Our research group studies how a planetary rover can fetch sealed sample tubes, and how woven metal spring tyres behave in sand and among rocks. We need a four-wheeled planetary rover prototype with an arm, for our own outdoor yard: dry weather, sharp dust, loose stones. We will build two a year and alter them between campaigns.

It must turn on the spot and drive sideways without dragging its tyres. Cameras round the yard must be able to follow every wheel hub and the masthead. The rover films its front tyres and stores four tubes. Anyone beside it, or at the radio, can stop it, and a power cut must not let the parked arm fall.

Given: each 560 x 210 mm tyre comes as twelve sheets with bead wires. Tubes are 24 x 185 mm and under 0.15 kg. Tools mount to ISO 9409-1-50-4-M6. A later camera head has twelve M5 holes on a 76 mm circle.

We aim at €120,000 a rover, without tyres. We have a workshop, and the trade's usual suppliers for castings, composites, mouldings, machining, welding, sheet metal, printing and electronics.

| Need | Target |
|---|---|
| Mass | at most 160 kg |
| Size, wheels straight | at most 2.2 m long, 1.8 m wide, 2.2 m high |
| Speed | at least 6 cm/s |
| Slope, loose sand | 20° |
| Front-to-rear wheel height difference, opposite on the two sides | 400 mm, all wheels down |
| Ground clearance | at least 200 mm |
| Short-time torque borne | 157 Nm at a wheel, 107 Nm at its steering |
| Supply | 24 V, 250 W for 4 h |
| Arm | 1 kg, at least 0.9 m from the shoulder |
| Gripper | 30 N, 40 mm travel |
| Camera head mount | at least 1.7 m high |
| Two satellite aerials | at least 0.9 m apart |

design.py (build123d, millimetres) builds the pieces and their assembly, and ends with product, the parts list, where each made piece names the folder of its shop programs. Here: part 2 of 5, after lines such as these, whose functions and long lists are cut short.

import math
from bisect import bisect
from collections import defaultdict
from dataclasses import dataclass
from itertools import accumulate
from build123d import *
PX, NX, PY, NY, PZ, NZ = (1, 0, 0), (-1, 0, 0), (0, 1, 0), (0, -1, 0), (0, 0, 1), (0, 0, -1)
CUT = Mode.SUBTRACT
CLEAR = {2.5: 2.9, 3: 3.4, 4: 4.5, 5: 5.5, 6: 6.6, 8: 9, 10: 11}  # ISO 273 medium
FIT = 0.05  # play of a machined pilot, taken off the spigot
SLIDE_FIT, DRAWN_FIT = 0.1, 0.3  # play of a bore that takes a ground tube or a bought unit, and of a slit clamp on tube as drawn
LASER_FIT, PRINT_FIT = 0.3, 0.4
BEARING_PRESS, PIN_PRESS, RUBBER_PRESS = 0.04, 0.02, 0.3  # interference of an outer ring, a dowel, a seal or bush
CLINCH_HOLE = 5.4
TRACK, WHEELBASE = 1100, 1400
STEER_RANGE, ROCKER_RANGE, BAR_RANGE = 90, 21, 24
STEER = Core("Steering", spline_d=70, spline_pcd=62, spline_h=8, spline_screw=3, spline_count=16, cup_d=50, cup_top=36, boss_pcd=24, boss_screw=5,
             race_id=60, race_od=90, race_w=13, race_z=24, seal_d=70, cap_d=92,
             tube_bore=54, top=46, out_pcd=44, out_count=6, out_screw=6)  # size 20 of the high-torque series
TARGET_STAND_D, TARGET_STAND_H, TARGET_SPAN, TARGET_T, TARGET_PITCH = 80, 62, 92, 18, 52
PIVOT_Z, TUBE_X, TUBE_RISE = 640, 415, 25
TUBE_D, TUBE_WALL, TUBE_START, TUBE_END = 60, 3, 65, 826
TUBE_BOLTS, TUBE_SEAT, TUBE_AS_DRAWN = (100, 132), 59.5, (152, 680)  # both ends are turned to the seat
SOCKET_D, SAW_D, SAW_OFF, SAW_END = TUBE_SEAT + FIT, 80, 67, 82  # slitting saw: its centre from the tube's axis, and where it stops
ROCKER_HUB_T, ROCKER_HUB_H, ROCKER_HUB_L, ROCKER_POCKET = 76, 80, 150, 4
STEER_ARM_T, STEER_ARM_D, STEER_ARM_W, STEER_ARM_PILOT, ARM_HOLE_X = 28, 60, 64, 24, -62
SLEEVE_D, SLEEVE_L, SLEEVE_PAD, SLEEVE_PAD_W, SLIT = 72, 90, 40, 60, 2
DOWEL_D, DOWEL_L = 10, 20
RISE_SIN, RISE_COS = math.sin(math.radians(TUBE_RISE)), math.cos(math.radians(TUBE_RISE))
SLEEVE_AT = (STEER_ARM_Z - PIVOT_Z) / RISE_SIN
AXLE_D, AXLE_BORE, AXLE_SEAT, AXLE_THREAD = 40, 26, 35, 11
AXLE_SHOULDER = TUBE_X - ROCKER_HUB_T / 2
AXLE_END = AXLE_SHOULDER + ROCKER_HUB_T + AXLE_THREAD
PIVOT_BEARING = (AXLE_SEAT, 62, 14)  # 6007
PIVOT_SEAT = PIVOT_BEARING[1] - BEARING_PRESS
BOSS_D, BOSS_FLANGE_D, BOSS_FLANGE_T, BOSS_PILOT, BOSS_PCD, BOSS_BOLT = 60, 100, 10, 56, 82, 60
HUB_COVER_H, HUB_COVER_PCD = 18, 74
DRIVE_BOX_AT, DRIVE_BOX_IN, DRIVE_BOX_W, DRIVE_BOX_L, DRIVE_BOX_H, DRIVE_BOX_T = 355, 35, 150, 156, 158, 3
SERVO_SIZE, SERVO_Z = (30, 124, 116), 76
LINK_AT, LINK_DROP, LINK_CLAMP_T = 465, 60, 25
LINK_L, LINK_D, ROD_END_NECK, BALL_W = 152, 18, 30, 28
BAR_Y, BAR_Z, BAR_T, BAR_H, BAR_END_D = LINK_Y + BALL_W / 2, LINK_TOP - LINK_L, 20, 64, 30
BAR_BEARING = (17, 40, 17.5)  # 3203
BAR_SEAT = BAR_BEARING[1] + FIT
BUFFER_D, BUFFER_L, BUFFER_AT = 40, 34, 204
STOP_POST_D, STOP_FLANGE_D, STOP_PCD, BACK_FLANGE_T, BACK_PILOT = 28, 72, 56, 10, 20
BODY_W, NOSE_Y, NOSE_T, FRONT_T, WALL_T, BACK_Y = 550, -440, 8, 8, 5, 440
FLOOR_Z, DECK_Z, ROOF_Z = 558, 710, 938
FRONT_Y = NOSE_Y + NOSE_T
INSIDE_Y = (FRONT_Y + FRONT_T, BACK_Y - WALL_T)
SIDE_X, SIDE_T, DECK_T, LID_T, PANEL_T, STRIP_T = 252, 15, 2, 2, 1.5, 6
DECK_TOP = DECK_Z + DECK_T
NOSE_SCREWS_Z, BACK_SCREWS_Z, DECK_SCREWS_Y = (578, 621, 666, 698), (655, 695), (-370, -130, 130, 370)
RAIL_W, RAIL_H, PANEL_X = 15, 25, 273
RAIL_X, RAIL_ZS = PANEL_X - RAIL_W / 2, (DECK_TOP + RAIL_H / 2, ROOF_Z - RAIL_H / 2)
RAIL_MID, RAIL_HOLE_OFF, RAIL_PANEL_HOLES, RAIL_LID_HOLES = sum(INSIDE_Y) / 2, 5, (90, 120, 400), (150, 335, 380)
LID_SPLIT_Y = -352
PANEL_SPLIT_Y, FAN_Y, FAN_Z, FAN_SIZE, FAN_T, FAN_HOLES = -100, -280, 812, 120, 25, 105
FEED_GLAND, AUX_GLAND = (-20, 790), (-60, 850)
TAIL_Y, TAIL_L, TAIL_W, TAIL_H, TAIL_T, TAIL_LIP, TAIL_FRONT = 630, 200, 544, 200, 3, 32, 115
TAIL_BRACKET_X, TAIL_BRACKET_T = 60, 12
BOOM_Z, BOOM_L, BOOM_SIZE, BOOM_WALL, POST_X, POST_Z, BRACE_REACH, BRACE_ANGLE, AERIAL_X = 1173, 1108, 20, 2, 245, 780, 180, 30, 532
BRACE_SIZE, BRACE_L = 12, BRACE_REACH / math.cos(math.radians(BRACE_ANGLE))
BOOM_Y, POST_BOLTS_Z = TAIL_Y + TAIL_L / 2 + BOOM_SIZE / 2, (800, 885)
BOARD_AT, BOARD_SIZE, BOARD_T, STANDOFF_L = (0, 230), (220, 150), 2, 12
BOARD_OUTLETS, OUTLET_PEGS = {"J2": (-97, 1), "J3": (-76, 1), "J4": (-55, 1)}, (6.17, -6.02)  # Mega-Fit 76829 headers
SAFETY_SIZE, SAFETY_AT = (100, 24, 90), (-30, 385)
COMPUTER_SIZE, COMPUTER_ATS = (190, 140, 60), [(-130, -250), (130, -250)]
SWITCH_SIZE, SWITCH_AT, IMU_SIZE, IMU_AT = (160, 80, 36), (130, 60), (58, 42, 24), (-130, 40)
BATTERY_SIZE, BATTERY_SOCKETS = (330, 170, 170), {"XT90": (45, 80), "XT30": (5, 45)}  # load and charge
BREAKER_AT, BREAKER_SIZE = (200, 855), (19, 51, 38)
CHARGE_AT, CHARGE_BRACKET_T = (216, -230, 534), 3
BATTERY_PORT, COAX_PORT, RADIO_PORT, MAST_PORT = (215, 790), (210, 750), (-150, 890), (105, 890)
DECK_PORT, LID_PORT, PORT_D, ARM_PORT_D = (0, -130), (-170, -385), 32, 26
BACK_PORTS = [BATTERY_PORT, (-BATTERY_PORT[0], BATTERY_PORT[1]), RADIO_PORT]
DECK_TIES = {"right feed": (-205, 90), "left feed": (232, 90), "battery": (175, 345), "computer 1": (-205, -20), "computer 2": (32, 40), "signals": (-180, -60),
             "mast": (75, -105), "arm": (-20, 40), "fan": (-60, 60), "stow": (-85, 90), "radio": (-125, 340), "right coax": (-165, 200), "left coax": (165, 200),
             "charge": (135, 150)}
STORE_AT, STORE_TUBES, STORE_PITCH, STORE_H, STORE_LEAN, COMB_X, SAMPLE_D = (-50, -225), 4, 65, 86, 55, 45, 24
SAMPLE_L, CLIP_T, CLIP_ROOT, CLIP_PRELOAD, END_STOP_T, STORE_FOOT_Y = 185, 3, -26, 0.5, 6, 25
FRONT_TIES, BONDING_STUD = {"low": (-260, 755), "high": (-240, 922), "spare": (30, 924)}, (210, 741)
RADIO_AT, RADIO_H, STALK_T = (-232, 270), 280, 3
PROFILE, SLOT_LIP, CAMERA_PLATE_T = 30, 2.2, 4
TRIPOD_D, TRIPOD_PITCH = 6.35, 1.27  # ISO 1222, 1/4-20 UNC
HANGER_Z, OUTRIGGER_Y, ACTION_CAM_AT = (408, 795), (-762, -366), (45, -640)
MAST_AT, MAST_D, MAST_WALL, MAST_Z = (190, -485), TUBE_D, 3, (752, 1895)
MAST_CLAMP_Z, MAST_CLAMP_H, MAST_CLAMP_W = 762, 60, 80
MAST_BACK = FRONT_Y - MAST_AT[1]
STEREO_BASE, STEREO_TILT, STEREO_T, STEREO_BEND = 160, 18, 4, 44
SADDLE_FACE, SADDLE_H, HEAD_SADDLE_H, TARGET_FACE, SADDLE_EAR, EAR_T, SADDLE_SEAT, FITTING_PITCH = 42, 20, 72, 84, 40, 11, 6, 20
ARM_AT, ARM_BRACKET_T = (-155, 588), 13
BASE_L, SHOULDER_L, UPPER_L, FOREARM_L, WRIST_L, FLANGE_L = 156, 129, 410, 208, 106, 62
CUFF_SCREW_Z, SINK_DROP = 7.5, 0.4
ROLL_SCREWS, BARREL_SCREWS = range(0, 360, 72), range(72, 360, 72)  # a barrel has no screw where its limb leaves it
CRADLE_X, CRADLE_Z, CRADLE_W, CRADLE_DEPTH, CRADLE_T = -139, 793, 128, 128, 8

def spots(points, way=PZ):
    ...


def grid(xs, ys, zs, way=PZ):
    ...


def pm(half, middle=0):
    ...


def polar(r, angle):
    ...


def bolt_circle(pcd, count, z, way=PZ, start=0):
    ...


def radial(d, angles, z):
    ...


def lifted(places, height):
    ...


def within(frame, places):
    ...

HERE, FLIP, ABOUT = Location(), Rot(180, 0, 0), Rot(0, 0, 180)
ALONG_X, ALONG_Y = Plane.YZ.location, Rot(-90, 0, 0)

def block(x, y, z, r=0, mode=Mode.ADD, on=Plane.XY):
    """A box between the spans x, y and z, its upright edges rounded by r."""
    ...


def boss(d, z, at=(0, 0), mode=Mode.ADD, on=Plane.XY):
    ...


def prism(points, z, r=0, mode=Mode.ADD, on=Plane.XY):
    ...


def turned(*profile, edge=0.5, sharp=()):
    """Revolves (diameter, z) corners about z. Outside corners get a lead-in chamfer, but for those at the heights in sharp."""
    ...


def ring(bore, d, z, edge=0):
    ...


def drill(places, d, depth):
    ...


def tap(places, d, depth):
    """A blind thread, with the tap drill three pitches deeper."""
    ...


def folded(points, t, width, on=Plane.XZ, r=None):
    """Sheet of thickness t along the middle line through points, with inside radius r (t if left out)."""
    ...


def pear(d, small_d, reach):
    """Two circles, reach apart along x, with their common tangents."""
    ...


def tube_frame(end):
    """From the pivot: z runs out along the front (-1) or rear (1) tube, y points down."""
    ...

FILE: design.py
def tube_bolts(x, way):
    return [p for end in (-1, 1) for p in spots([(x, end * s * RISE_COS, s * RISE_SIN) for s in TUBE_BOLTS], way)]


def lead_in(places, d):
    with Locations(*places):
        Cone(d / 2 - 0.5, d / 2 + 0.5, 1, align=(Align.CENTER, Align.CENTER, Align.MAX), mode=CUT)


HUB_COVER_SCREWS = bolt_circle(HUB_COVER_PCD, 4, 4, start=45)


def make_rocker_hub():
    """Each socket is slit above and below, so that its cross bolts clamp the tube."""
    half, high = ROCKER_HUB_T / 2, ROCKER_HUB_H / 2
    tip = [(ROCKER_HUB_L * RISE_COS + h * RISE_SIN, ROCKER_HUB_L * RISE_SIN - h * RISE_COS) for h in (high, -high)]
    faces = grid(half, 0, 0, PX) + grid(-half, 0, 0, NX)
    with BuildPart() as part:
        with BuildSketch(Plane.YZ) as outline:
            Polygon((30, -high - 5), *tip, (0, high / RISE_COS), *[(-y, z) for y, z in tip[::-1]], (-30, -high - 5), align=None)
            fillet(outline.vertices().filter_by_position(Axis.X, -31, 31), 30)
        extrude(outline.sketch, half, both=True)
        drill(faces, PIVOT_SEAT, PIVOT_BEARING[2])
        drill(faces[:1], PIVOT_BEARING[1] - 6, ROCKER_HUB_T)
        lead_in(faces, PIVOT_SEAT)
        for end in (-1, 1):
            mouth = [tube_frame(end) * Pos(0, 0, ROCKER_HUB_L)]
            drill(mouth, SOCKET_D, ROCKER_HUB_L - TUBE_START)
            lead_in(mouth, SOCKET_D)
            with BuildSketch(Plane(tube_frame(end) * ALONG_X)) as slits:
                for y in pm(SAW_OFF):
                    SlotCenterPoint((y, ROCKER_HUB_L), (y, SAW_END), SAW_D)
            extrude(slits.sketch, SLIT / 2, both=True, mode=CUT)
            for x in ((half - ROCKER_POCKET, half), (-half, ROCKER_POCKET - half)):
                block(pm(high - 10), (62, ROCKER_HUB_L - 7), x, 12, CUT, Plane(tube_frame(end) * ALONG_X))
        drill(tube_bolts(half, PX), 8.2, ROCKER_HUB_T)
        tap(within(Pos(half - 4, 0, 0) * ALONG_X, HUB_COVER_SCREWS), 4, 10)
    return part.part


def make_rocker_tube():
    (low, high), bore = TUBE_AS_DRAWN, TUBE_D - 2 * TUBE_WALL
    with BuildPart() as part:
        turned((bore, TUBE_START), (TUBE_SEAT, TUBE_START), (TUBE_SEAT, low), (TUBE_D, low + 2), (TUBE_D, high - 2), (TUBE_SEAT, high), (TUBE_SEAT, TUBE_END),
               (bore, TUBE_END), sharp=(low + 2, high - 2))
        drill(grid(TUBE_D / 2, 0, TUBE_BOLTS, PX), 8.2, TUBE_D)
        drill(grid(0, -TUBE_D / 2 - 1, SLEEVE_AT, NY), DOWEL_D + 0.2, 2 * TUBE_WALL)
    return part.part


def make_tube_cap():
    with BuildPart() as part:
        turned((0, 0), (TUBE_SEAT + 0.2, 0), (TUBE_SEAT + 0.2, -51), (66, -51), (66, 5), (0, 5), edge=0.8)
    return part.part


SLEEVE_SCREWS = grid(-11, 42, (-32, 0, 32), NX)


def make_clamp_sleeve():
    with BuildPart() as part:
        with BuildSketch() as outline:
            Circle(SLEEVE_D / 2)
            Rectangle(SLEEVE_PAD, SLEEVE_PAD_W, align=(Align.MIN, Align.CENTER))
            Rectangle(22, 50, align=(Align.CENTER, Align.MIN))
            fillet([v for v in outline.vertices() if abs(Vector(v).length - SLEEVE_D / 2) < 0.01 and abs(v.Y) > 1], 10.5)
            Circle(SOCKET_D / 2, mode=CUT)
        extrude(outline.sketch, SLEEVE_L / 2, both=True)
        lead_in(grid(0, 0, SLEEVE_L / 2) + grid(0, 0, -SLEEVE_L / 2, NZ), SOCKET_D)
        block(pm(SLIT / 2), (0, 60), pm(SLEEVE_L), mode=CUT)
        drill(lifted(SLEEVE_SCREWS, 10), 11, 10)
        drill(SLEEVE_SCREWS, CLEAR[6], 11)
        drill(SLEEVE_SCREWS, 6, 30)
        drill(grid(0, -SLEEVE_D / 2 - 1, 0, NY), DOWEL_D - PIN_PRESS, 10)
    return part.part


def make_steering_arm():
    """The same either way up, so it serves all four corners. A stalled wheel stresses its root to two thirds of the as-welded yield."""
    # Its root is ground to a double bevel and welded right through; the bevels are drawn filled
    reach, sweep = TRACK / 2 - TUBE_X - SLEEVE_PAD, WHEELBASE / 2 - SLEEVE_AT * RISE_COS
    root = [(-reach, sweep + STEER_ARM_W / 2), (-reach, sweep - STEER_ARM_W / 2)]
    touch = [polar(STEER_ARM_D / 2, math.degrees(math.atan2(y, x) + way * math.acos(STEER_ARM_D / 2 / math.hypot(x, y)))) for (x, y), way in zip(root, (-1, 1))]
    with BuildPart() as part:
        with BuildSketch() as outline:
            with BuildLine():
                Polyline(touch[0], *root, touch[1])
                ThreePointArc(touch[1], (STEER_ARM_D / 2, 0), touch[0])
            make_face()
            Circle(STEER_ARM_PILOT / 2, mode=CUT)
        extrude(outline.sketch, STEER_ARM_T / 2, both=True)
        lead_in(grid(0, 0, STEER_ARM_T / 2) + grid(0, 0, -STEER_ARM_T / 2, NZ), STEER_ARM_PILOT)
        drill(bolt_circle(STEER.out_pcd, STEER.out_count, STEER_ARM_T / 2, start=30), CLEAR[6], STEER_ARM_T)
        drill(grid(ARM_HOLE_X, 80, 0, PY), 14, 100)
    return part.part


def make_pivot_axle():
    """From centreless-ground tube. The frame is built on it, so it lines the two bosses up."""
    relief = AXLE_END - AXLE_THREAD
    half = [(AXLE_D, AXLE_SHOULDER), (AXLE_SEAT, AXLE_SHOULDER), (AXLE_SEAT, relief - 2), (32.6, relief - 2), (32.6, relief + 1), (AXLE_SEAT, relief + 1),
            (AXLE_SEAT, AXLE_END), (AXLE_BORE, AXLE_END)]  # M35 x 1.5 for a KM7 lock nut
    with BuildPart() as part:
        turned(*half, *[(d, -z) for d, z in half[::-1]], sharp=(*pm(relief - 2), *pm(relief + 1)))
        drill(grid(0, AXLE_D / 2, pm(SIDE_X + SIDE_T / 2 + BOSS_BOLT), PY), 8.2, AXLE_D)
    return part.part


BOSS_SCREWS = bolt_circle(BOSS_PCD, 6, BOSS_FLANGE_T)


def make_axle_boss():
    length = AXLE_SHOULDER - SIDE_X - SIDE_T / 2 - 4
    with BuildPart() as part:
        turned((AXLE_D + SLIDE_FIT, -6), (BOSS_PILOT - FIT, -6), (BOSS_PILOT - FIT, 0), (BOSS_FLANGE_D, 0), (BOSS_FLANGE_D, BOSS_FLANGE_T),
               (BOSS_D, BOSS_FLANGE_T), (BOSS_D, length), (AXLE_D + SLIDE_FIT, length))
        drill(BOSS_SCREWS, CLEAR[6], BOSS_FLANGE_T)
        drill(radial(BOSS_D, (90, 270), BOSS_BOLT), 17, 2)
        drill(radial(BOSS_D, [90], BOSS_BOLT), 8.2, BOSS_D)
    return part.part


def make_bearing_spacer():
    with BuildPart() as part:
        ring(AXLE_SEAT + 0.2, 42, (0, ROCKER_HUB_T - 2 * PIVOT_BEARING[2]), 0.4)
    return part.part


def make_magnet_plug():
    with BuildPart() as part:
        turned((0, -12), (AXLE_BORE - 0.2, -12), (AXLE_BORE - 0.2, 0), (30, 0), (30, 3), (6.2, 3), (6.2, 0), (0, 0), edge=0.3, sharp=[3])
    return part.part


ANGLE_SENSOR_SCREWS = grid(pm(22), 0, 3.5)


def make_hub_cover():
    with BuildPart() as part:
        turned((55, 0), (86, 0), (86, 4), (63, 4), (63, HUB_COVER_H), (0, HUB_COVER_H), (0, HUB_COVER_H - 3), (34, HUB_COVER_H - 3), (34, 12), (55, 12))
        drill(HUB_COVER_SCREWS, CLEAR[4], 4)
        drill(lifted(ANGLE_SENSOR_SCREWS, HUB_COVER_H - 3.5), 2.3, 6)
    return part.part


def make_angle_sensor():
    with BuildPart() as part:
        block(pm(27), pm(8), (0, 3.5), 7)
        boss(30, (0, 12))
        drill(ANGLE_SENSOR_SCREWS, CLEAR[3], 4)
    return part.part


def saddle_screws(height):
    return grid(pm(SADDLE_EAR), -EAR_T, pm(height / 2 - 14) if height > SADDLE_H else 0, NY)


def half_clamp(height, face, hole):
    """Half of a clamp for the 60 tubes, with a flat so far from the axis."""
    with BuildSketch() as outline:
        Circle(TUBE_D / 2 + 4)
        RectangleRounded(2 * SADDLE_EAR + 12, 2 * EAR_T, 2)
        if face:
            RectangleRounded(44, 2 * face, 3)
        Circle(TUBE_D / 2, mode=CUT)
        with Locations((0, -SLIT / 2)):
            Rectangle(200, 200, align=(Align.CENTER, Align.MIN), mode=CUT)
    extrude(outline.sketch, height / 2, both=True)
    drill(saddle_screws(height), hole, EAR_T)


def make_tube_saddle():
    """A fitting is screwed to its flat from inside."""
    with BuildPart() as part:
        half_clamp(SADDLE_H, SADDLE_FACE, 3.3)
        drill(grid(pm(FITTING_PITCH / 2), 0, 0, PY), 8.5, SADDLE_FACE - SADDLE_SEAT)
        drill(grid(pm(FITTING_PITCH / 2), 0, 0, PY), CLEAR[4], SADDLE_FACE)
    return part.part


def make_tube_strap():
    with BuildPart() as part:
        half_clamp(SADDLE_H, None, CLEAR[4])
    return part.part


def make_head_saddle():
    with BuildPart() as part:
        half_clamp(HEAD_SADDLE_H, SADDLE_FACE, 3.3)
    return part.part


def make_head_strap():
    with BuildPart() as part:
        half_clamp(HEAD_SADDLE_H, None, CLEAR[4])
    return part.part


def make_target_saddle():
    with BuildPart() as part:
        half_clamp(HEAD_SADDLE_H, TARGET_FACE, 3.3)
        drill(grid(0, -TARGET_FACE, pm(TARGET_PITCH / 2), NY), 3.3, 14)
    return part.part


def make_tie_mount():
    with BuildPart() as part:
        block(pm(9.5), pm(9.5), (0, 2), 2)
        block(pm(3.5), pm(5), (2, 5.5))
        block(pm(4), pm(2.7), (2, 3.8), mode=CUT)
    return part.part


def both_walls(x, ys, zs):
    return grid(x, ys, zs, PX) + grid(-x, ys, zs, NX)


BOX_SADDLES_Y = pm(55)
SERVO_SCREWS = both_walls(DRIVE_BOX_W / 2, pm(45), SERVO_Z)
BOX_LID_SCREWS = both_walls(DRIVE_BOX_W / 2, pm(55), DRIVE_BOX_H - 14)


def make_drive_box():
    x, t = (DRIVE_BOX_W - DRIVE_BOX_T) / 2, DRIVE_BOX_T
    with BuildPart() as part:
        folded([(-x, DRIVE_BOX_H), (-x, t / 2), (x, t / 2), (x, DRIVE_BOX_H)], t, pm(DRIVE_BOX_L / 2), r=4)
        drill(SERVO_SCREWS + grid(pm(FITTING_PITCH / 2, DRIVE_BOX_IN), BOX_SADDLES_Y, t), CLEAR[4], t)
        drill(BOX_LID_SCREWS, CLEAR[4], t)
    return part.part


def make_drive_box_lid():
    x, top = DRIVE_BOX_W / 2 - DRIVE_BOX_T - LID_T / 2, DRIVE_BOX_H - LID_T / 2
    with BuildPart() as part:
        folded([(-x, DRIVE_BOX_H - 22), (-x, top), (x, top), (x, DRIVE_BOX_H - 22)], LID_T, pm(DRIVE_BOX_L / 2))
        drill(BOX_LID_SCREWS, CLINCH_HOLE, DRIVE_BOX_T + LID_T)
    return part.part


def make_servo_drive():
    """Lies against the wall at x = 0, with a row of sockets at each end."""
    with BuildPart() as part:
        block((-SERVO_SIZE[0], 0), pm(SERVO_SIZE[1] / 2), pm(SERVO_SIZE[2] / 2), 2)
        block(pm(7, -SERVO_SIZE[0] / 2), pm(SERVO_SIZE[1] / 2 + 10), pm(SERVO_SIZE[2] / 2 - 3))
        drill(grid(0, pm(45), 0, PX), 4, 8)
    return part.part


# ---------------------------------------------------------------- Differential

LINK_CLAMP_SCREW, LINK_BOLT = grid(-12, -49, 0, NX), grid(-BALL_W / 2 - 12, LINK_DROP, 0, NX)


def make_link_clamp():
    with BuildPart() as part:
        with BuildSketch() as outline:
            Circle(40)
            Rectangle(BALL_W + 24, LINK_DROP + 12, align=(Align.CENTER, Align.MIN))
            Rectangle(24, 57, align=(Align.CENTER, Align.MAX))
            fillet([v for v in outline.vertices() if abs(Vector(v).length - 40) < 0.01 and abs(v.Y) > 1], 5.5)
            with Locations((0, LINK_DROP + 10)):
                RectangleRounded(BALL_W, 62, 5.5, mode=CUT)
            Circle((TUBE_D + DRAWN_FIT) / 2, mode=CUT)
        extrude(outline.sketch, LINK_CLAMP_T / 2, both=True)
        lead_in(grid(0, 0, -LINK_CLAMP_T / 2, NZ), TUBE_D + DRAWN_FIT)
        block(pm(SLIT / 2), (-60, 0), pm(LINK_CLAMP_T), mode=CUT)
        drill(LINK_CLAMP_SCREW, CLEAR[6], 12)
        drill(LINK_CLAMP_SCREW, 6, 24)
        drill(LINK_BOLT, 8.4, 20)
        drill(LINK_BOLT, 8, BALL_W + 24)
    return part.part


def make_link_rod():
    length = LINK_L - 2 * ROD_END_NECK
    with BuildPart() as part:
        turned((0, 0), (LINK_D, 0), (LINK_D, length), (0, length), edge=0.8)
        tap(grid(0, 0, length) + grid(0, 0, 0, NZ), 10, 24)
    return part.part


def make_rod_end():
    """ISO 12240-4, M10 shank along z."""
    with BuildPart() as part:
        boss(30, pm(4.5), on=Plane.YZ)
        boss(8, (12, 20))
        boss(10, (20, 48))
        Sphere(11.05, rotation=(0, 90, 0), mode=CUT)
    return part.part


def make_rod_end_ball():
    with BuildPart() as part:
        Sphere(11, rotation=(0, 90, 0))
        boss(11, pm(BALL_W / 2), on=Plane.YZ)
        boss(8.05, pm(BALL_W / 2), mode=CUT, on=Plane.YZ)
    return part.part


BAR_RETAINERS = bolt_circle(BAR_BEARING[1] + 9, 4, 0, NZ, 45)


def make_differential_bar():
    mouth = grid(0, 0, 0, NZ)
    depth = lambda x: BAR_H / 2 - 5 - x * (BAR_H - BAR_END_D) / 2 / TUBE_X
    with BuildPart() as part:
        extrude(pear(BAR_H, BAR_END_D, TUBE_X), BAR_T)
        split(bisect_by=Plane.YZ)
        for x0, x1 in ((34, BUFFER_AT - 4), (BUFFER_AT + 4, TUBE_X - 22)):
            prism([(x0, -depth(x0)), (x1, -depth(x1)), (x1, depth(x1)), (x0, depth(x0))], (0, 14), 7, CUT)
        drill(grid(TUBE_X, 0, BAR_T), 8, BAR_T)
        mirror(about=Plane.YZ)
        drill(mouth, BAR_SEAT, BAR_BEARING[2])
        drill(mouth, BAR_BEARING[1] - 5, BAR_T)
        lead_in(mouth, BAR_SEAT)
        tap(BAR_RETAINERS, 4, 9)
    return part.part


BAR_PIN_HOLES = bolt_circle(46, 4, 0, NZ, 45)


def make_bar_pin():
    """Ends short of the bearing's face, so that the screw clamps the inner ring."""
    shoulder = BAR_Y - BACK_Y
    end = shoulder + BAR_BEARING[2] - 0.5
    with BuildPart() as part:
        turned((0, -4), (BACK_PILOT - LASER_FIT, -4), (BACK_PILOT - LASER_FIT, 0), (60, 0), (60, BACK_FLANGE_T), (23, BACK_FLANGE_T), (23, shoulder),
               (BAR_BEARING[0], shoulder), (BAR_BEARING[0], end), (0, end))
        tap(grid(0, 0, end), 10, 18)
        drill(BAR_PIN_HOLES, 6, BACK_FLANGE_T)
    return part.part


STOP_POST_HOLES = bolt_circle(STOP_PCD, 4, 0, NZ, 45)


def make_stop_post():
    """Carries a buffer, which takes 5 kN when the rover stands on two wheels."""
    end = BACK_FLANGE_T + BUFFER_L
    with BuildPart() as part:
        turned((0, -4), (BACK_PILOT - LASER_FIT, -4), (BACK_PILOT - LASER_FIT, 0), (STOP_FLANGE_D, 0), (STOP_FLANGE_D, BACK_FLANGE_T),
               (STOP_POST_D, BACK_FLANGE_T), (STOP_POST_D, end), (0, end))
        drill(STOP_POST_HOLES, 6, BACK_FLANGE_T)
    return part.part


def buffer_centre():
    """Where a buffer stands so that the bar's upper edge meets it at the end of the travel."""
    taper = math.asin((BAR_H - BAR_END_D) / 2 / TUBE_X)
    seat = Vector(BUFFER_AT, (BAR_H + BUFFER_D) / 2).rotate(Axis.Z, BAR_RANGE - math.degrees(taper))
    return seat.X, BAR_Z + seat.Y


# ---------------------------------------------------------------- Body: its plates are drawn where they stand

NOSE_SCREWS = grid(pm(SIDE_X), NOSE_Y - STRIP_T, NOSE_SCREWS_Z, NY)
BACK_SCREWS = grid(pm(SIDE_X), BACK_Y, BACK_SCREWS_Z, PY)
DECK_SCREWS = grid(pm(SIDE_X), DECK_SCREWS_Y, DECK_TOP)
FRONT_RAIL_SCREWS, BACK_RAIL_SCREWS = grid(pm(RAIL_X), FRONT_Y, RAIL_ZS, NY), grid(pm(RAIL_X), BACK_Y, RAIL_ZS, PY)
ROOF_SCREWS_Y = sorted(y for h in RAIL_LID_HOLES for y in pm(h, RAIL_MID))
ROOF_STRIP_SCREWS, LID_SCREWS = (grid(pm(RAIL_X), ys, ROOF_Z + LID_T) for ys in (ROOF_SCREWS_Y[:1], ROOF_SCREWS_Y[1:]))
PANEL_ZS = (RAIL_ZS[0] + RAIL_HOLE_OFF, RAIL_ZS[1] - RAIL_HOLE_OFF)
FAN_PANEL_YS = [RAIL_MID - h for h in RAIL_PANEL_HOLES[1:]]
GLAND_PANEL_YS = [RAIL_MID - RAIL_PANEL_HOLES[0], *(RAIL_MID + h for h in RAIL_PANEL_HOLES[1:])]
ARM_FRAME = Plane((ARM_AT[0], NOSE_Y, ARM_AT[1]), x_dir=PX, z_dir=NY).location  # z forward, y up
ARM_BRACKET_HOLES = grid(pm(27), 27, 0, NZ) + grid(pm(30), -17, 0, NZ)
ARM_BOLTS = lifted(within(ARM_FRAME, ARM_BRACKET_HOLES), NOSE_T + FRONT_T)
HANGER_SCREWS = grid(0, INSIDE_Y[0], (585, 685), PY)
MAST_CLAMP_HOLES = grid(pm(28), MAST_BACK, (15, MAST_CLAMP_H - 15), PY)
MAST_BOLTS = lifted(within(Pos(*MAST_AT, MAST_CLAMP_Z), MAST_CLAMP_HOLES), FRONT_T)
CRADLE_SCREWS = grid((-140, -40), FRONT_Y - CRADLE_T, 768, NY) + grid(-8, FRONT_Y - CRADLE_T, 915, NY)
BAR_PIN_FRAME = Pos(0, BACK_Y, BAR_Z) * ALONG_Y
BAR_PIN_SCREWS = lifted(within(BAR_PIN_FRAME, BAR_PIN_HOLES), WALL_T)
BUFFERS = grid(pm(buffer_centre()[0]), BACK_Y, buffer_centre()[1], PY)
STOP_POST_SCREWS = [p for post in BUFFERS for p in lifted(within(post, STOP_POST_HOLES), WALL_T)]
BONDING_SCREW = grid(BONDING_STUD[0], FRONT_Y, BONDING_STUD[1], NY)
TAIL_BRACKET_ZS = (BAR_Z - 74, DECK_Z - 8)
TAIL_BRACKET_SCREWS = grid(pm(TAIL_BRACKET_X), INSIDE_Y[1], TAIL_BRACKET_ZS, NY)
TAIL_FRAME = Pos(0, TAIL_Y, DECK_Z)
TAIL_FLOOR_SCREWS = grid(pm(TAIL_BRACKET_X), pm(65), TAIL_T)
TAIL_COVER_SCREWS = both_walls(TAIL_W / 2 + PANEL_T, pm(60), TAIL_LIP - 9) + grid(pm(POST_X - 28), TAIL_L / 2 + PANEL_T, TAIL_H - 11, PY)
BATTERY_HOLES, COMPUTER_HOLES = grid(pm(140), pm(60), 0, NZ), grid(pm(80), pm(55), 0, NZ)
SWITCH_HOLES, IMU_HOLES, SAFETY_HOLES = grid(pm(65), 0, 0, NZ), grid(pm(20), 0, 0, NZ), grid(pm(40), 0, 0, NZ)
DECK_UNITS = [("Computer", at, COMPUTER_HOLES) for at in COMPUTER_ATS] + [
    ("Network switch", SWITCH_AT, SWITCH_HOLES), ("Inertial unit", IMU_AT, IMU_HOLES), ("Safety relay", SAFETY_AT, SAFETY_HOLES)]
BOARD_HOLES = grid(pm(BOARD_SIZE[0] / 2 - 5), pm(BOARD_SIZE[1] / 2 - 5), 0) + grid(0, pm(BOARD_SIZE[1] / 2 - 5), 0)
STORE_HOLES = grid(pm(COMB_X), pm(STORE_PITCH * (STORE_TUBES - 1) / 2, STORE_FOOT_Y), 0, NZ)
CHARGE_BRACKET_SCREWS = grid(SIDE_X - SIDE_T / 2 - CHARGE_BRACKET_T, pm(35, CHARGE_AT[1] - 60), FLOOR_Z + 8, NX)
RADIO_FOOT_SCREWS = grid(pm(12), 30, STALK_T)


def make_side_plate():
    (front, back), thick = INSIDE_Y, pm(SIDE_T / 2)
    low, high, tail = FLOOR_Z + 16, DECK_Z - 20, PIVOT_Z
    with BuildPart() as part:
        with BuildSketch(Plane.YZ) as outline:
            Polygon((front, FLOOR_Z), (50, FLOOR_Z), (130, tail), (back, tail), (back, DECK_Z), (front, DECK_Z), align=None)
            fillet(outline.vertices().filter_by_position(Axis.X, 0, 200), 30)
        extrude(outline.sketch, SIDE_T / 2, both=True)
        for window in ([(-395, low), (-255, low), (-395, high)], [(-372, high), (-232, low), (-92, high)], [(-210, low), (-66, low), (-66, high)]):
            prism(window, thick, 11, CUT, Plane.YZ)
        for y in ((110, 250), (266, 400)):
            block(y, (tail + 18, high), thick, 11, CUT, Plane.YZ)
        boss(BOSS_PILOT, thick, (0, PIVOT_Z), CUT, Plane.YZ)
        drill(within(Pos(0, 0, PIVOT_Z) * ALONG_X, BOSS_SCREWS), 6, 2 * SIDE_T)
        tap(grid(0, front, NOSE_SCREWS_Z, NY) + grid(0, back, BACK_SCREWS_Z, PY), 8, 18)
        tap(grid(0, DECK_SCREWS_Y, DECK_Z), 5, 11)
        drill(within(Pos(-SIDE_X, 0, 0), CHARGE_BRACKET_SCREWS), 5, 2 * SIDE_T)
    return part.part


def make_nose_plate():
    with BuildPart() as part:
        block(pm(BODY_W / 2), (FLOOR_Z, DECK_Z), (-FRONT_Y, -NOSE_Y), 2, on=Plane.XZ)
        drill(NOSE_SCREWS + ARM_BOLTS, CLEAR[8], 20)
        drill(HANGER_SCREWS, CLEAR[6], 20)
        drill([ARM_FRAME], ARM_PORT_D, 20)
    return part.part


def make_corner_strip():
    with BuildPart() as part:
        block(pm(BODY_W / 2 - SIDE_X), (FLOOR_Z, DECK_Z), (0, STRIP_T), 4, on=Plane.XZ)
        drill(grid(0, 0, NOSE_SCREWS_Z, PY), CLEAR[8], STRIP_T)
        for z in (600, 643):
            block(pm(14), pm(7, z), (0, STRIP_T), 4, CUT, Plane.XZ)
    return part.part

def make_nose_gusset():
    """Stiffens the nose from its right corner screws to the arm's bracket."""
    edge, thick = -BODY_W / 2, (-NOSE_Y, STRIP_T - NOSE_Y)
    with BuildPart() as part:
        prism([(edge, FLOOR_Z), (-210, FLOOR_Z), (-210, 600), (-196, 630), (-232, DECK_Z), (edge, DECK_Z)], thick, 4, on=Plane.XZ)
        drill(NOSE_SCREWS, CLEAR[8], STRIP_T)
        for window in ([(-238, 696), (-238, 668), (-208, 640)], [(-238, 658), (-238, 628), (-206, 628)], [(-238, 621), (-238, 596), (-208, 621)],
                       [(-239, 587), (-217, 568), (-217, 605)]):
            prism(window, thick, 2, CUT, Plane.XZ)
        drill(grid(pm(9, -SIDE_X - 4), NOSE_Y, (648, 682), PY), 7, STRIP_T)
    return part.part


def make_front_bulkhead():
    with BuildPart() as part:
        block(pm(BODY_W / 2), (FLOOR_Z, ROOF_Z), (-INSIDE_Y[0], -FRONT_Y), 2, on=Plane.XZ)
        block((30, 215), (FLOOR_Z + 25, DECK_Z - 25), (-INSIDE_Y[0], -FRONT_Y), 15, CUT, Plane.XZ)
        drill(NOSE_SCREWS + ARM_BOLTS + MAST_BOLTS, CLEAR[8], 30)
        drill(HANGER_SCREWS + BONDING_SCREW, CLEAR[6], FRONT_T)
        drill(FRONT_RAIL_SCREWS, CLEAR[5], FRONT_T)
        drill(CRADLE_SCREWS, 5, 20)
        drill([ARM_FRAME], ARM_PORT_D, 20)
        drill(grid(MAST_PORT[0], FRONT_Y, MAST_PORT[1], NY), PORT_D, FRONT_T)
    return part.part


def make_rear_bulkhead():
    half = [(85, BAR_Z - 86), (BODY_W / 2, PIVOT_Z), (BODY_W / 2, ROOF_Z)]
    with BuildPart() as part:
        prism(half + [(-x, z) for x, z in half[::-1]], (-BACK_Y, -INSIDE_Y[1]), 2, on=Plane.XZ)
        drill(BACK_SCREWS, CLEAR[8], WALL_T)
        drill(BACK_RAIL_SCREWS, CLEAR[5], WALL_T)
        drill(BAR_PIN_SCREWS + STOP_POST_SCREWS + TAIL_BRACKET_SCREWS, CLEAR[6], WALL_T)
        drill([BAR_PIN_FRAME, *BUFFERS], BACK_PILOT, WALL_T)
        drill(spots([(x, BACK_Y, z) for x, z in BACK_PORTS], PY), PORT_D, WALL_T)
    return part.part


def make_deck():
    with BuildPart() as part:
        block(pm(PANEL_X), (INSIDE_Y[0] + 0.5, INSIDE_Y[1] - 0.5), (DECK_Z, DECK_TOP), 2)
        drill(DECK_SCREWS, CLEAR[5], DECK_T)
        drill([p for _, at, holes in DECK_UNITS for p in within(Pos(*at, DECK_Z), holes)], CLEAR[4], DECK_T)
        drill(within(Pos(*BOARD_AT, DECK_TOP), BOARD_HOLES), 4.2, DECK_T)
        drill(grid(*DECK_PORT, DECK_TOP), PORT_D, DECK_T)
        with BuildSketch(Plane.XY.offset(DECK_Z)) as tie_slots:
            with Locations(*DECK_TIES.values()), GridLocations(9, 0, 2, 1):
                SlotOverall(9, 3, rotation=90)
        extrude(tie_slots.sketch, DECK_T, mode=CUT)
    return part.part


def make_box_rail():
    half = (INSIDE_Y[1] - INSIDE_Y[0]) / 2
    with BuildPart() as part:
        Box(RAIL_W, 2 * half, RAIL_H)
        tap(grid(0, half, 0, PY) + grid(0, -half, 0, NY), 5, 12)
        drill(grid(RAIL_W / 2, [y for h in RAIL_PANEL_HOLES for y in pm(h)], -RAIL_HOLE_OFF, PX), 4, RAIL_W)
        tap(grid(0, [y for h in RAIL_LID_HOLES for y in pm(h)], RAIL_H / 2), 4, 10)
    return part.part


def side_panel(span, screws):
    block(span, (PANEL_ZS[0] - 7, PANEL_ZS[1] + 7), pm(PANEL_T / 2), 2, on=Plane.YZ)
    drill(grid(PANEL_T / 2, screws, PANEL_ZS, PX), CLEAR[4], PANEL_T)


FAN_SCREWS = grid(pm(FAN_HOLES / 2), pm(FAN_HOLES / 2), 0)


def make_fan_panel():
    with BuildPart() as part:
        side_panel((INSIDE_Y[0] + 14, PANEL_SPLIT_Y - 0.5), FAN_PANEL_YS)
        boss(FAN_SIZE - 8, pm(PANEL_T), (FAN_Y, FAN_Z), CUT, Plane.YZ)
        drill(within(Pos(PANEL_T / 2, FAN_Y, FAN_Z) * ALONG_X, FAN_SCREWS), CLINCH_HOLE, PANEL_T)
    return part.part


def make_gland_panel():
    with BuildPart() as part:
        side_panel((PANEL_SPLIT_Y, INSIDE_Y[1] - 0.5), GLAND_PANEL_YS)
        drill(spots([(PANEL_T / 2, *at) for at in (FEED_GLAND, AUX_GLAND)], PX), PORT_D, PANEL_T)
    return part.part


def make_box_lid():
    with BuildPart() as part:
        block(pm(BODY_W / 2), (LID_SPLIT_Y + 0.5, BACK_Y), (ROOF_Z, ROOF_Z + LID_T), 3)
        drill(LID_SCREWS + within(Pos(*STORE_AT, ROOF_Z), STORE_HOLES), CLEAR[4], LID_T)
        drill(within(Pos(*RADIO_AT, ROOF_Z), RADIO_FOOT_SCREWS), CLEAR[4], STALK_T)
    return part.part


def make_roof_strip():
    """Stays on with the arm's supply through it, so that the lid comes off alone."""
    with BuildPart() as part:
        block(pm(BODY_W / 2), (FRONT_Y, LID_SPLIT_Y), (ROOF_Z, ROOF_Z + LID_T), 3)
        drill(ROOF_STRIP_SCREWS, CLEAR[4], LID_T)
        drill(grid(*LID_PORT, ROOF_Z + LID_T), PORT_D, LID_T)
    return part.part


def make_grommet(wall):
    with BuildPart() as part:
        turned((PORT_D - 6, 3), (PORT_D + 6, 3), (PORT_D + 6, 0), (PORT_D, 0), (PORT_D, -wall), (PORT_D + 3, -wall), (PORT_D, -wall - 3), (PORT_D - 6, -wall - 3), edge=0)
    return part.part


def make_cable_bush(hole, wall):
    d = hole + RUBBER_PRESS
    with BuildPart() as part:
        turned((hole - 4, 2), (hole + 4, 2), (hole + 4, 0), (d, 0), (d, -wall), (hole - 4, -wall), edge=0)
    return part.part


def make_fan():
    with BuildPart() as part:
        block(pm(FAN_SIZE / 2), pm(FAN_SIZE / 2), (0, FAN_T), 6)
        boss(FAN_SIZE - 6, (0, FAN_T), mode=CUT)
        boss(42, (0, FAN_T - 2))
        with Locations((0, 0, 1.5)), PolarLocations(0, 2, 45, 180):
            Box(FAN_SIZE, 5, 3)
        with Locations((0, 0, 13)), PolarLocations(36, 7):
            Box(36, 22, 1.5, rotation=(40, 0, 0))
        drill(lifted(FAN_SCREWS, FAN_T), CLEAR[4], FAN_T)
    return part.part


def make_fan_guard():
    with BuildPart() as part:
        with BuildSketch() as wires:
            for r in (56, 46, 36, 26, 16):
                Circle(r + 1)
                Circle(r - 1, mode=CUT)
            for angle in pm(45):
                Rectangle(FAN_HOLES * math.sqrt(2), 3, rotation=angle)
            with GridLocations(FAN_HOLES, FAN_HOLES, 2, 2):
                Circle(5)
                Circle(CLEAR[4] / 2, mode=CUT)
        extrude(wires.sketch, 2)
    return part.part


def make_tail_bracket():
    """A fork that reaches round the differential bar."""
    low, end = TAIL_BRACKET_ZS[0] - 10, TAIL_Y + 80
    with BuildPart() as part:
        prism([(BACK_Y, low), (BACK_Y + 80, low), (end, DECK_Z - 26), (end, DECK_Z), (BACK_Y, DECK_Z)], pm(TAIL_BRACKET_T / 2), on=Plane.YZ)
        block((BACK_Y - 20, BACK_Y + 52), pm(64, BAR_Z), pm(TAIL_BRACKET_T), 7, CUT, Plane.YZ)
        prism([(BACK_Y + 74, low + 22), (end - 38, DECK_Z - 24), (BACK_Y + 74, DECK_Z - 24)], pm(TAIL_BRACKET_T), 8, CUT, Plane.YZ)
        tap(grid(0, BACK_Y, TAIL_BRACKET_ZS, NY), 6, 17)
        tap(grid(0, pm(65, TAIL_Y), DECK_Z), 5, 11)
    return part.part


POST_BOLTS = grid(pm(POST_X), TAIL_Y + TAIL_L / 2 + BOOM_WALL, POST_BOLTS_Z, PY)
TRAY_PORTS = grid(pm(BATTERY_PORT[0]), TAIL_Y - TAIL_L / 2 + TAIL_T, BATTERY_PORT[1], PY) + grid(pm(COAX_PORT[0]), TAIL_Y + TAIL_L / 2, COAX_PORT[1], PY)
BREAKER_FRAME, BREAKER_SCREWS = Pos(BREAKER_AT[0], TAIL_Y + TAIL_L / 2, BREAKER_AT[1]) * ALONG_Y, grid(0, pm(21), 0)


def make_battery_tray():
    x, y, t = (TAIL_W - TAIL_T) / 2, (TAIL_L - TAIL_T) / 2, TAIL_T
    with BuildPart() as part:
        folded([(-y, TAIL_FRONT), (-y, t / 2), (y, t / 2), (y, TAIL_H - 2)], t, pm(TAIL_W / 2 - 9), Plane.YZ, 4)
        folded([(-x, TAIL_LIP), (-x, t / 2), (x, t / 2), (x, TAIL_LIP)], t, pm(TAIL_L / 2 - 9), r=4)
        drill(TAIL_FLOOR_SCREWS, CLEAR[5], t)
        drill(BATTERY_HOLES, CLEAR[6], t)
        drill(TAIL_COVER_SCREWS, CLINCH_HOLE, PANEL_T + t)
        for places, d in ((lifted(POST_BOLTS, -BOOM_WALL), CLEAR[6]), (TRAY_PORTS, PORT_D), ([BREAKER_FRAME], 16), (within(BREAKER_FRAME, BREAKER_SCREWS), CLEAR[3])):
            drill(within(TAIL_FRAME.inverse(), places), d, t)
    return part.part


def make_battery_cover():
    x, front, top = (TAIL_W + PANEL_T) / 2, (PANEL_T - TAIL_L) / 2, TAIL_H + PANEL_T / 2
    with BuildPart() as part:
        folded([(-x, 0), (-x, top), (x, top), (x, 0)], PANEL_T, pm(TAIL_L / 2 - 4.5))
        folded([(front, TAIL_FRONT + 0.5), (front, top), (0, top)], PANEL_T, pm(TAIL_W / 2 - 4), Plane.YZ)
        folded([(0, top), (front + TAIL_L, top), (front + TAIL_L, TAIL_H - 19)], PANEL_T, pm(POST_X - 18), Plane.YZ)  # braces the wall that carries the aerials
        drill(TAIL_COVER_SCREWS, CLEAR[4], PANEL_T)
    return part.part


def unit_case(size, holes, thread, r=4):
    block(pm(size[0] / 2), pm(size[1] / 2), (0, size[2]), r)
    drill(holes, thread, 2 * thread)


def make_battery():
    with BuildPart() as part:
        unit_case(BATTERY_SIZE, BATTERY_HOLES, 6, 8)
        block(pm(110), pm(BATTERY_SIZE[1]), (0, 5), mode=CUT)
        for y, z in BATTERY_SOCKETS.values():
            block((0, BATTERY_SIZE[0] / 2 + 4), pm(14, y), pm(8, z))
    return part.part


def make_main_breaker():
    """Lies behind the wall, whose outer face is z = 0; two cage terminals at its back."""
    back = -TAIL_T - BREAKER_SIZE[2]
    with BuildPart() as part:
        block(pm(BREAKER_SIZE[0] / 2), pm(BREAKER_SIZE[1] / 2), (back, -TAIL_T), 2)
        boss(15, (-TAIL_T, 1))
        for y in pm(17):
            block(pm(6), pm(6, y), (back - 8, back))
        drill(lifted(BREAKER_SCREWS, -TAIL_T), 3, 6)
    return part.part


def make_breaker_handle():
    with BuildPart() as part:
        prism([(-5, 1), (5, 1), (-2, 17), (-6.5, 15)], pm(3.5), on=Plane.YZ)
    return part.part


CHARGE_FRAME, CHARGE_SCREWS = Pos(*CHARGE_AT) * Plane.XZ.location, grid(pm(13.5), pm(13.5), 3)


def make_charge_bracket():
    t, (x, y, z) = CHARGE_BRACKET_T, CHARGE_AT
    wall = SIDE_X - (SIDE_T + t) / 2
    with BuildPart() as part:
        prism([(y - 8, FLOOR_Z + 16), (y - 110, FLOOR_Z + 16), (y - 110, z - 16), (y - 56, z - 33), (y - 8, z - 25)], pm(t / 2, wall), 3, on=Plane.YZ)
        folded([(wall, y - 20), (wall, y + t / 2), (x - 20, y + t / 2)], t, pm(20, z), Plane.XY, 4)
        drill(CHARGE_BRACKET_SCREWS, CLEAR[5], t)
        drill([CHARGE_FRAME], 29, t)
        drill(within(CHARGE_FRAME, lifted(CHARGE_SCREWS, -3)), 3, t)
    return part.part


def make_charge_socket():
    """MIL-DTL-5015 box mount, shell 18."""
    with BuildPart() as part:
        turned((0, -12), (28, -12), (28, 17), (23, 17), (23, 6), (0, 6), edge=0)
        block(pm(17.5), pm(17.5), (0, 3), 3)
        drill(CHARGE_SCREWS, CLEAR[3], 3)
    return part.part


def make_computer():
    with BuildPart() as part:
        unit_case(COMPUTER_SIZE, COMPUTER_HOLES, 4)
        with Locations((0, 0, COMPUTER_SIZE[2])), GridLocations(0, 12, 1, 10):
            Box(COMPUTER_SIZE[0], 7, 24, mode=CUT)
        block(pm(85), (0, COMPUTER_SIZE[1] / 2 + 2), (14, 38))  # socket row
    return part.part


def make_network_switch():
    with BuildPart() as part:
        unit_case(SWITCH_SIZE, SWITCH_HOLES, 4)
        block(pm(70), pm(SWITCH_SIZE[1] / 2 + 2), (12, 32))  # socket rows
    return part.part


def make_inertial_unit():
    with BuildPart() as part:
        unit_case(IMU_SIZE, IMU_HOLES, 4)
    return part.part


def make_safety_relay():
    with BuildPart() as part:
        unit_case(SAFETY_SIZE, SAFETY_HOLES, 4, 2)
        block(pm(26), (-SAFETY_SIZE[1] / 2 - 2, 0), pm(7, 70))  # socket row
    return part.part


def make_power_board():
    with BuildPart() as part:
        block(pm(BOARD_SIZE[0] / 2), pm(BOARD_SIZE[1] / 2), (0, BOARD_T))
        drill(lifted(BOARD_HOLES, BOARD_T), 3.2, BOARD_T)
        drill([peg for x, y in BOARD_OUTLETS.values() for peg in grid(pm(OUTLET_PEGS[0], x), y + OUTLET_PEGS[1], BOARD_T)], 3, BOARD_T)
    return part.part


def make_tube_store():
    """Two combs of clips that lean toward the arm, and are filled from the front. A tube lies along x between two end stops.
    It clips in with about 10 N, and the nubs go on pressing it onto its seat."""
    r, stop_x, span = SAMPLE_D / 2, SAMPLE_L / 2 + 1.5, pm(STORE_PITCH * (STORE_TUBES - 1) / 2 + 22, STORE_FOOT_Y)
    touch, flank = Vector(polar(r, 30)) - (CLIP_PRELOAD, 0), Vector(polar(1, 120))
    inside, outside, nub, heel = r + 0.2, r + 0.2 + CLIP_T, touch + flank * 0.4, touch - flank * 2 * (r + 0.2 - touch.X)
    half = [(outside, 14), (r + 1.5, 14), (nub.X, nub.Y), (inside, heel.Y), (inside, CLIP_ROOT + 1.5), (inside - 1.5, CLIP_ROOT), (8, CLIP_ROOT), (8, -r)]
    clip = [(outside, CLIP_ROOT - 6), *half, *[(-y, z) for y, z in half[::-1]], (-outside, CLIP_ROOT - 3)]
    pad = [clip[0], (8, -r), (8, r + 6), (-8, r + 6), (-8, -r)]
    with BuildPart() as part:
        block((0, stop_x + END_STOP_T), span, (0, 4))
        for outline, x in ((clip, pm(5, COMB_X)), (pad, (stop_x, stop_x + END_STOP_T))):
            leaning = [Vector(p).rotate(Axis.Z, STORE_LEAN) + (0, STORE_H) for p in outline]
            with BuildSketch(Plane.YZ.offset(x[0])) as comb:
                with GridLocations(STORE_PITCH, 0, STORE_TUBES, 1):
                    Polygon((leaning[0].X, 0), *leaning, (leaning[-1].X, 0), align=None)
            extrude(comb.sketch, x[1] - x[0], dir=PX)
        for k in range(STORE_TUBES):  # lead-ins
            seat = Pos(0, STORE_PITCH * (k - (STORE_TUBES - 1) / 2), STORE_H) * Rot(STORE_LEAN, 0, 0)
            prism([(stop_x, r - 6), (stop_x + END_STOP_T - 1.5, r + 7), (stop_x, r + 7)], pm(9), mode=CUT, on=Plane(seat * Plane.XZ.location))
        mirror(about=Plane.YZ)
        drill(STORE_HOLES, 3.3, 14)
    return part.part


RADIO_SCREWS = grid(pm(FITTING_PITCH / 2), STALK_T, RADIO_H - 35, PY)


def make_receiver_stalk():
    with BuildPart() as part:
        folded([(45, STALK_T / 2), (STALK_T / 2, STALK_T / 2), (STALK_T / 2, RADIO_H - 10)], STALK_T, pm(22), Plane.YZ, 4)
        drill(RADIO_FOOT_SCREWS + RADIO_SCREWS, CLEAR[4], STALK_T)
    return part.part


def square_tube(span, on):
    block(pm(BOOM_SIZE / 2), pm(BOOM_SIZE / 2), span, on=on)
    block(pm(BOOM_SIZE / 2 - BOOM_WALL), pm(BOOM_SIZE / 2 - BOOM_WALL), span, mode=CUT, on=on)


AERIAL_SCREWS = grid([x for side in pm(AERIAL_X) for x in pm(FITTING_PITCH / 2, side)], 0, BOOM_SIZE / 2 - BOOM_WALL, NZ)


def make_aerial_boom():
    with BuildPart() as part:
        square_tube(pm(BOOM_L / 2), Plane.YZ)
        drill(AERIAL_SCREWS, CLEAR[4], BOOM_WALL)
        drill(lifted(AERIAL_SCREWS, BOOM_SIZE - BOOM_WALL), 8.5, BOOM_WALL)  # the heads pass this wall and clamp the other
    return part.part


def make_boom_post():
    with BuildPart() as part:
        square_tube((POST_Z, BOOM_Z - BOOM_SIZE / 2), Plane.XY)
        drill(grid(0, BOOM_SIZE / 2, POST_BOLTS_Z, PY), CLEAR[6], BOOM_SIZE)
        drill(grid(0, BOOM_SIZE / 2, POST_BOLTS_Z, PY), 11, BOOM_WALL)  # the heads pass this wall and clamp the other
    return part.part


def make_boom_brace():
    """Runs along x from the post to the boom, mitred to both."""
    half, slope = BRACE_SIZE / 2, math.tan(math.radians(BRACE_ANGLE))
    with BuildPart() as part:
        prism([(-half * slope, -half), (BRACE_L + half / slope, -half), (BRACE_L - half / slope, half), (half * slope, half)], pm(half))
    return part.part


def make_ground_plane():
    with BuildPart() as part:
        boss(110, (0, 2))
        drill(grid(pm(FITTING_PITCH / 2), 0, 2), CLEAR[4], 2)
    return part.part


def make_satellite_aerial():
    with BuildPart() as part:
        turned((0, 0), (42, 0), (39, 52), (0, 52), edge=2)
        drill(grid(pm(FITTING_PITCH / 2), 0, 0, NZ), 4, 10)
    return part.part


# ---------------------------------------------------------------- Camera boom under the nose


def profile_outline():
    """30 x 30 slotted profile with 8 mm slots."""
    edge, lip = PROFILE / 2, PROFILE / 2 - SLOT_LIP
    slot = [(edge, 4), (lip, 4), (lip, 8), (10, 8), (6, 4)]
    side = [(edge, 1 - edge), *[(x, -y) for x, y in slot], *slot[::-1], (edge, edge - 1)]
    return [p for cos, sin in ((1, 0), (0, 1), (-1, 0), (0, -1)) for p in [(x * cos - y * sin, x * sin + y * cos) for x, y in side]]


PROFILE_VOIDS = [(0, 0, 6.8), *[(x, y, 3.2) for x in pm(11.5) for y in pm(11.5)]]


def slotted_profile(length):
    with BuildPart() as part:
        prism(profile_outline(), (0, length))
        for x, y, d in PROFILE_VOIDS:
            boss(d, (0, length), (x, y), CUT)
    return part.part


def make_camera_hanger():
    return slotted_profile(HANGER_Z[1] - HANGER_Z[0])


def make_camera_outrigger():
    return slotted_profile(OUTRIGGER_Y[1] - OUTRIGGER_Y[0])


def make_slot_nut():
    """Lies along x under the lips of a slot whose face is z = 0."""
    with BuildPart() as part:
        prism([(-7.5, -SLOT_LIP), (-7.5, -4.8), (-4.3, -8), (4.3, -8), (7.5, -4.8), (7.5, -SLOT_LIP)], pm(8), on=Plane.YZ)
        drill([HERE], 6, 10)
    return part.part


def make_corner_bracket():
    with BuildPart() as part:
        prism([(0, 0), (30, 0), (30, 4), (4, 30), (0, 30)], pm(14), on=Plane.XZ)
        block((4, 30), pm(11), (4, 30), mode=CUT)
        drill(grid(19, 0, 4) + grid(4, 0, 19, PX), CLEAR[6], 4)
    return part.part


SHELF_SCREWS, ACTION_CAM_SCREWS = grid(0, pm(15), CAMERA_PLATE_T), grid(pm(ACTION_CAM_AT[0]), 0, CAMERA_PLATE_T)


def make_camera_plate():
    with BuildPart() as part:
        block(pm(72), pm(28), (0, CAMERA_PLATE_T), 3)
        drill(SHELF_SCREWS, CLEAR[6], CAMERA_PLATE_T)
        drill(ACTION_CAM_SCREWS, 7, CAMERA_PLATE_T)
    return part.part


def make_action_camera():
    """Hangs from z = 0 by its finger mount, and looks along +x."""
    with BuildPart() as part:
        block(pm(16), pm(36), (-94, -38))
        fillet(part.edges(), 6)
        block((2, 34), (-91, -59), (0, 24), 6, on=Plane.YZ)
        block((-29, -3), (-86, -56), (15.5, 16), 2, CUT, Plane.YZ)
        boss(28, (-10, 0))
        block(pm(8), pm(8), (-38, -10))
        boss(8, (-24, 12), (0, -26), on=Plane.XZ)
        boss(18, (12, 30), (0, -26), on=Plane.XZ)
        drill([HERE], TRIPOD_D, 10)
    return part.part


# ---------------------------------------------------------------- Mast

MAST_CLAMP_SCREWS = grid(-11, -47, (13, MAST_CLAMP_H - 18), NX)
STEREO_BAR_SCREWS = grid(pm(14), MAST_BACK - 11, STEREO_T)
STEREO_FRAME = Pos(0, -STEREO_BEND, STEREO_T / 2) * Rot(STEREO_TILT, 0, 0) * Pos(0, -22, STEREO_T / 2)
CAMERA_HOLES = grid(pm(10), 0, 0, NZ)
STEREO_PLACES = [STEREO_FRAME * Pos(x, 0, 0) for x in pm(STEREO_BASE / 2)]


def make_mast_clamp():
    with BuildPart() as part:
        with BuildSketch() as outline:
            Circle(MAST_CLAMP_W / 2)
            Rectangle(MAST_CLAMP_W, MAST_BACK, align=(Align.CENTER, Align.MIN))
            Rectangle(22, 55, align=(Align.CENTER, Align.MAX))
            fillet([v for v in outline.vertices() if -45 < v.Y < -1], 8.5)
            Circle((MAST_D + SLIDE_FIT) / 2, mode=CUT)
        extrude(outline.sketch, MAST_CLAMP_H)
        lead_in(grid(0, 0, MAST_CLAMP_H), MAST_D + SLIDE_FIT)
        block(pm(SLIT / 2), (-60, 0), (0, MAST_CLAMP_H), mode=CUT)
        block(pm(MAST_CLAMP_W), (-60, 3 - STEREO_BEND), (MAST_CLAMP_H - 5, MAST_CLAMP_H), mode=CUT)  # clears the stereo bar's bend
        drill(lifted(MAST_CLAMP_SCREWS, 10), 11, 10)
        drill(MAST_CLAMP_SCREWS, CLEAR[6], 11)
        drill(MAST_CLAMP_SCREWS, 6, 30)
        tap(MAST_CLAMP_HOLES, 8, 18)
        tap(lifted(STEREO_BAR_SCREWS, MAST_CLAMP_H - STEREO_T), 5, 11)
    return part.part


def make_stereo_bar():
    reach = polar(36, 180 + STEREO_TILT)
    with BuildPart() as part:
        folded([(MAST_BACK - 1, STEREO_T / 2), (-STEREO_BEND, STEREO_T / 2), (reach[0] - STEREO_BEND, reach[1] + STEREO_T / 2)], STEREO_T,
               pm(STEREO_BASE / 2 + 22), Plane.YZ, 5)
        for x in ((-200, -MAST_CLAMP_W / 2), (MAST_CLAMP_W / 2, 200)):
            block(x, (-20, 100), (0, STEREO_T), 8, CUT)
        boss(MAST_D + 1, (0, STEREO_T), mode=CUT)
        drill(STEREO_BAR_SCREWS, CLEAR[5], STEREO_T)
        drill([p for place in STEREO_PLACES for p in lifted(within(place, CAMERA_HOLES), STEREO_T)], CLEAR[3], STEREO_T)
    return part.part


def make_stereo_camera():
    """Stands on z = 0 and looks along -y; C mount."""
    with BuildPart() as part:
        block(pm(20), (0, 38), (-36, 8), 2, on=Plane.XZ)
        drill(grid(0, -8, 21, NY), 25.4, 5)
        drill(CAMERA_HOLES, 3, 6)
    return part.part


def make_lens():
    with BuildPart() as part:
        turned((0, -4), (25.4, -4), (25.4, 0), (36, 0), (36, 8), (40, 8), (40, 18), (37, 18), (37, 24), (41, 24), (41, 36), (38, 36), (38, 44),
               (56, 50), (56, 62), (51, 62), (48, 57), (0, 60), edge=0)
    return part.part


def make_mast_flange():
    """Takes the pan and tilt head, which this rover goes without."""
    with BuildPart() as part:
        extrude(Pos(0, 0, 14) * Rot(0, 0, 110) * pear(92, 24, 62), 6)
        boss(MAST_D, (0, 14))
        boss(MAST_D - 2 * MAST_WALL - 0.2, (-20, 0))
        boss(42, (-20, 20), mode=CUT)
        drill(bolt_circle(76, 12, 20, start=20) + grid(*polar(62, 110), 20), CLEAR[5], 6)
    return part.part


def make_mast_foot_cap():
    bore = MAST_D - 2 * RUBBER_PRESS
    with BuildPart() as part:
        turned((0, -3), (MAST_D + 5, -3), (MAST_D + 5, 9), (bore, 9), (bore, 0), (0, 0))
    return part.part


FITTING_HOLES = grid(pm(FITTING_PITCH / 2), 0, 0, NZ)


def fitting_case(width, span, depth, r):
    """A unit that lies with its back on z = 0 against a saddle; y is up."""
    block(pm(width / 2), span, (0, depth), r)
    drill(FITTING_HOLES, 4, 8)


def make_stop_box():
    with BuildPart() as part:
        fitting_case(70, pm(36), 50, 7)
        fillet(part.faces().sort_by(Axis.Z)[-1].edges(), 3)
        boss(22, (36, 54), (0, 24), on=Plane.XZ)  # gland
        drill(grid(0, 0, 50), 22.3, 20)  # IEC 60947-5-1 panel hole
    return part.part


def make_stop_collar():
    with BuildPart() as part:
        turned((0, -20), (22.3, -20), (22.3, 0), (42, 0), (40, 10), (0, 10), edge=0)
    return part.part


def make_stop_button():
    with BuildPart() as part:
        boss(28, (0, 6))
        boss(38, (6, 20))
        fillet(part.faces().sort_by(Axis.Z)[-1].edges(), 7)
    return part.part


def make_service_hub():
    with BuildPart() as part:
        fitting_case(34, pm(12), 84, 5)
        block((-17, -14), pm(5), (34, 76), mode=CUT)
    return part.part


def make_sounder():
    with BuildPart() as part:
        boss(46, (0, 30))
        fillet(part.faces().sort_by(Axis.Z)[-1].edges(), 16)
        drill(FITTING_HOLES, 4, 8)
    return part.part


BEACON_PLACE = Pos(0, 38, 40) * Rot(-90, 0, 0)


def make_beacon_bracket():
    with BuildPart() as part:
        prism([(-14, 0), (14, 0), (38, 18), (38, 28), (32, 28), (-14, 14)], pm(19), on=Plane.YZ)
        boss(50, (-6, 0), on=Plane(BEACON_PLACE))
        drill(FITTING_HOLES, 5, 8)
        drill(within(BEACON_PLACE, grid(pm(FITTING_PITCH / 2), 0, 0)), CLEAR[4], 6)
    return part.part


def make_beacon():
    with BuildPart() as part:
        boss(38, (0, 24))
        boss(24, (24, 82))
        fillet(part.faces().sort_by(Axis.Z)[-1].edges(), 10)
        drill(FITTING_HOLES, 4, 8)
    return part.part


def make_router():
    with BuildPart() as part:
        fitting_case(76, (-110, 95), 26, 8)
        boss(13, (0, 132), on=Plane((20, 80, 20), z_dir=(0.29, 0.26, 1)))  # rod aerial
    return part.part


def make_access_point():
    with BuildPart() as part:
        block(pm(34), (0, 34), pm(100), 15, on=Plane.XZ)
        fillet(part.faces().filter_by(Axis.Y).edges(), 6)
        with Locations((0, -100, 17)), GridLocations(9, 0, 5, 1):
            Box(3, 4, 14, mode=CUT)  # vents
        drill(FITTING_HOLES, 4, 8)
    return part.part


def make_stop_receiver():
    with BuildPart() as part:
        fitting_case(52, pm(35), 28, 5)
    return part.part


# ---------------------------------------------------------------- Arm
# A shell's x runs along its link from the barrel, whose axis is y; the barrel opens at y = 0.

BASE_HOLES = bolt_circle(64, 4, 0, NZ)
BARREL = Plane((0, 0, 0), x_dir=PX, z_dir=PY).location
FAR_BARREL = Pos(UPPER_L, 0, 0) * BARREL * ABOUT


def roll_cuff(length):
    return Plane((length, 0, 0), x_dir=PY, z_dir=NX).location


def cuff_screws(size, angles=ROLL_SCREWS, z=CUFF_SCREW_Z):
    """Countersunk heads, which the joint's band hides."""
    return radial(size.neck_d - 2 * SINK_DROP, angles, z)
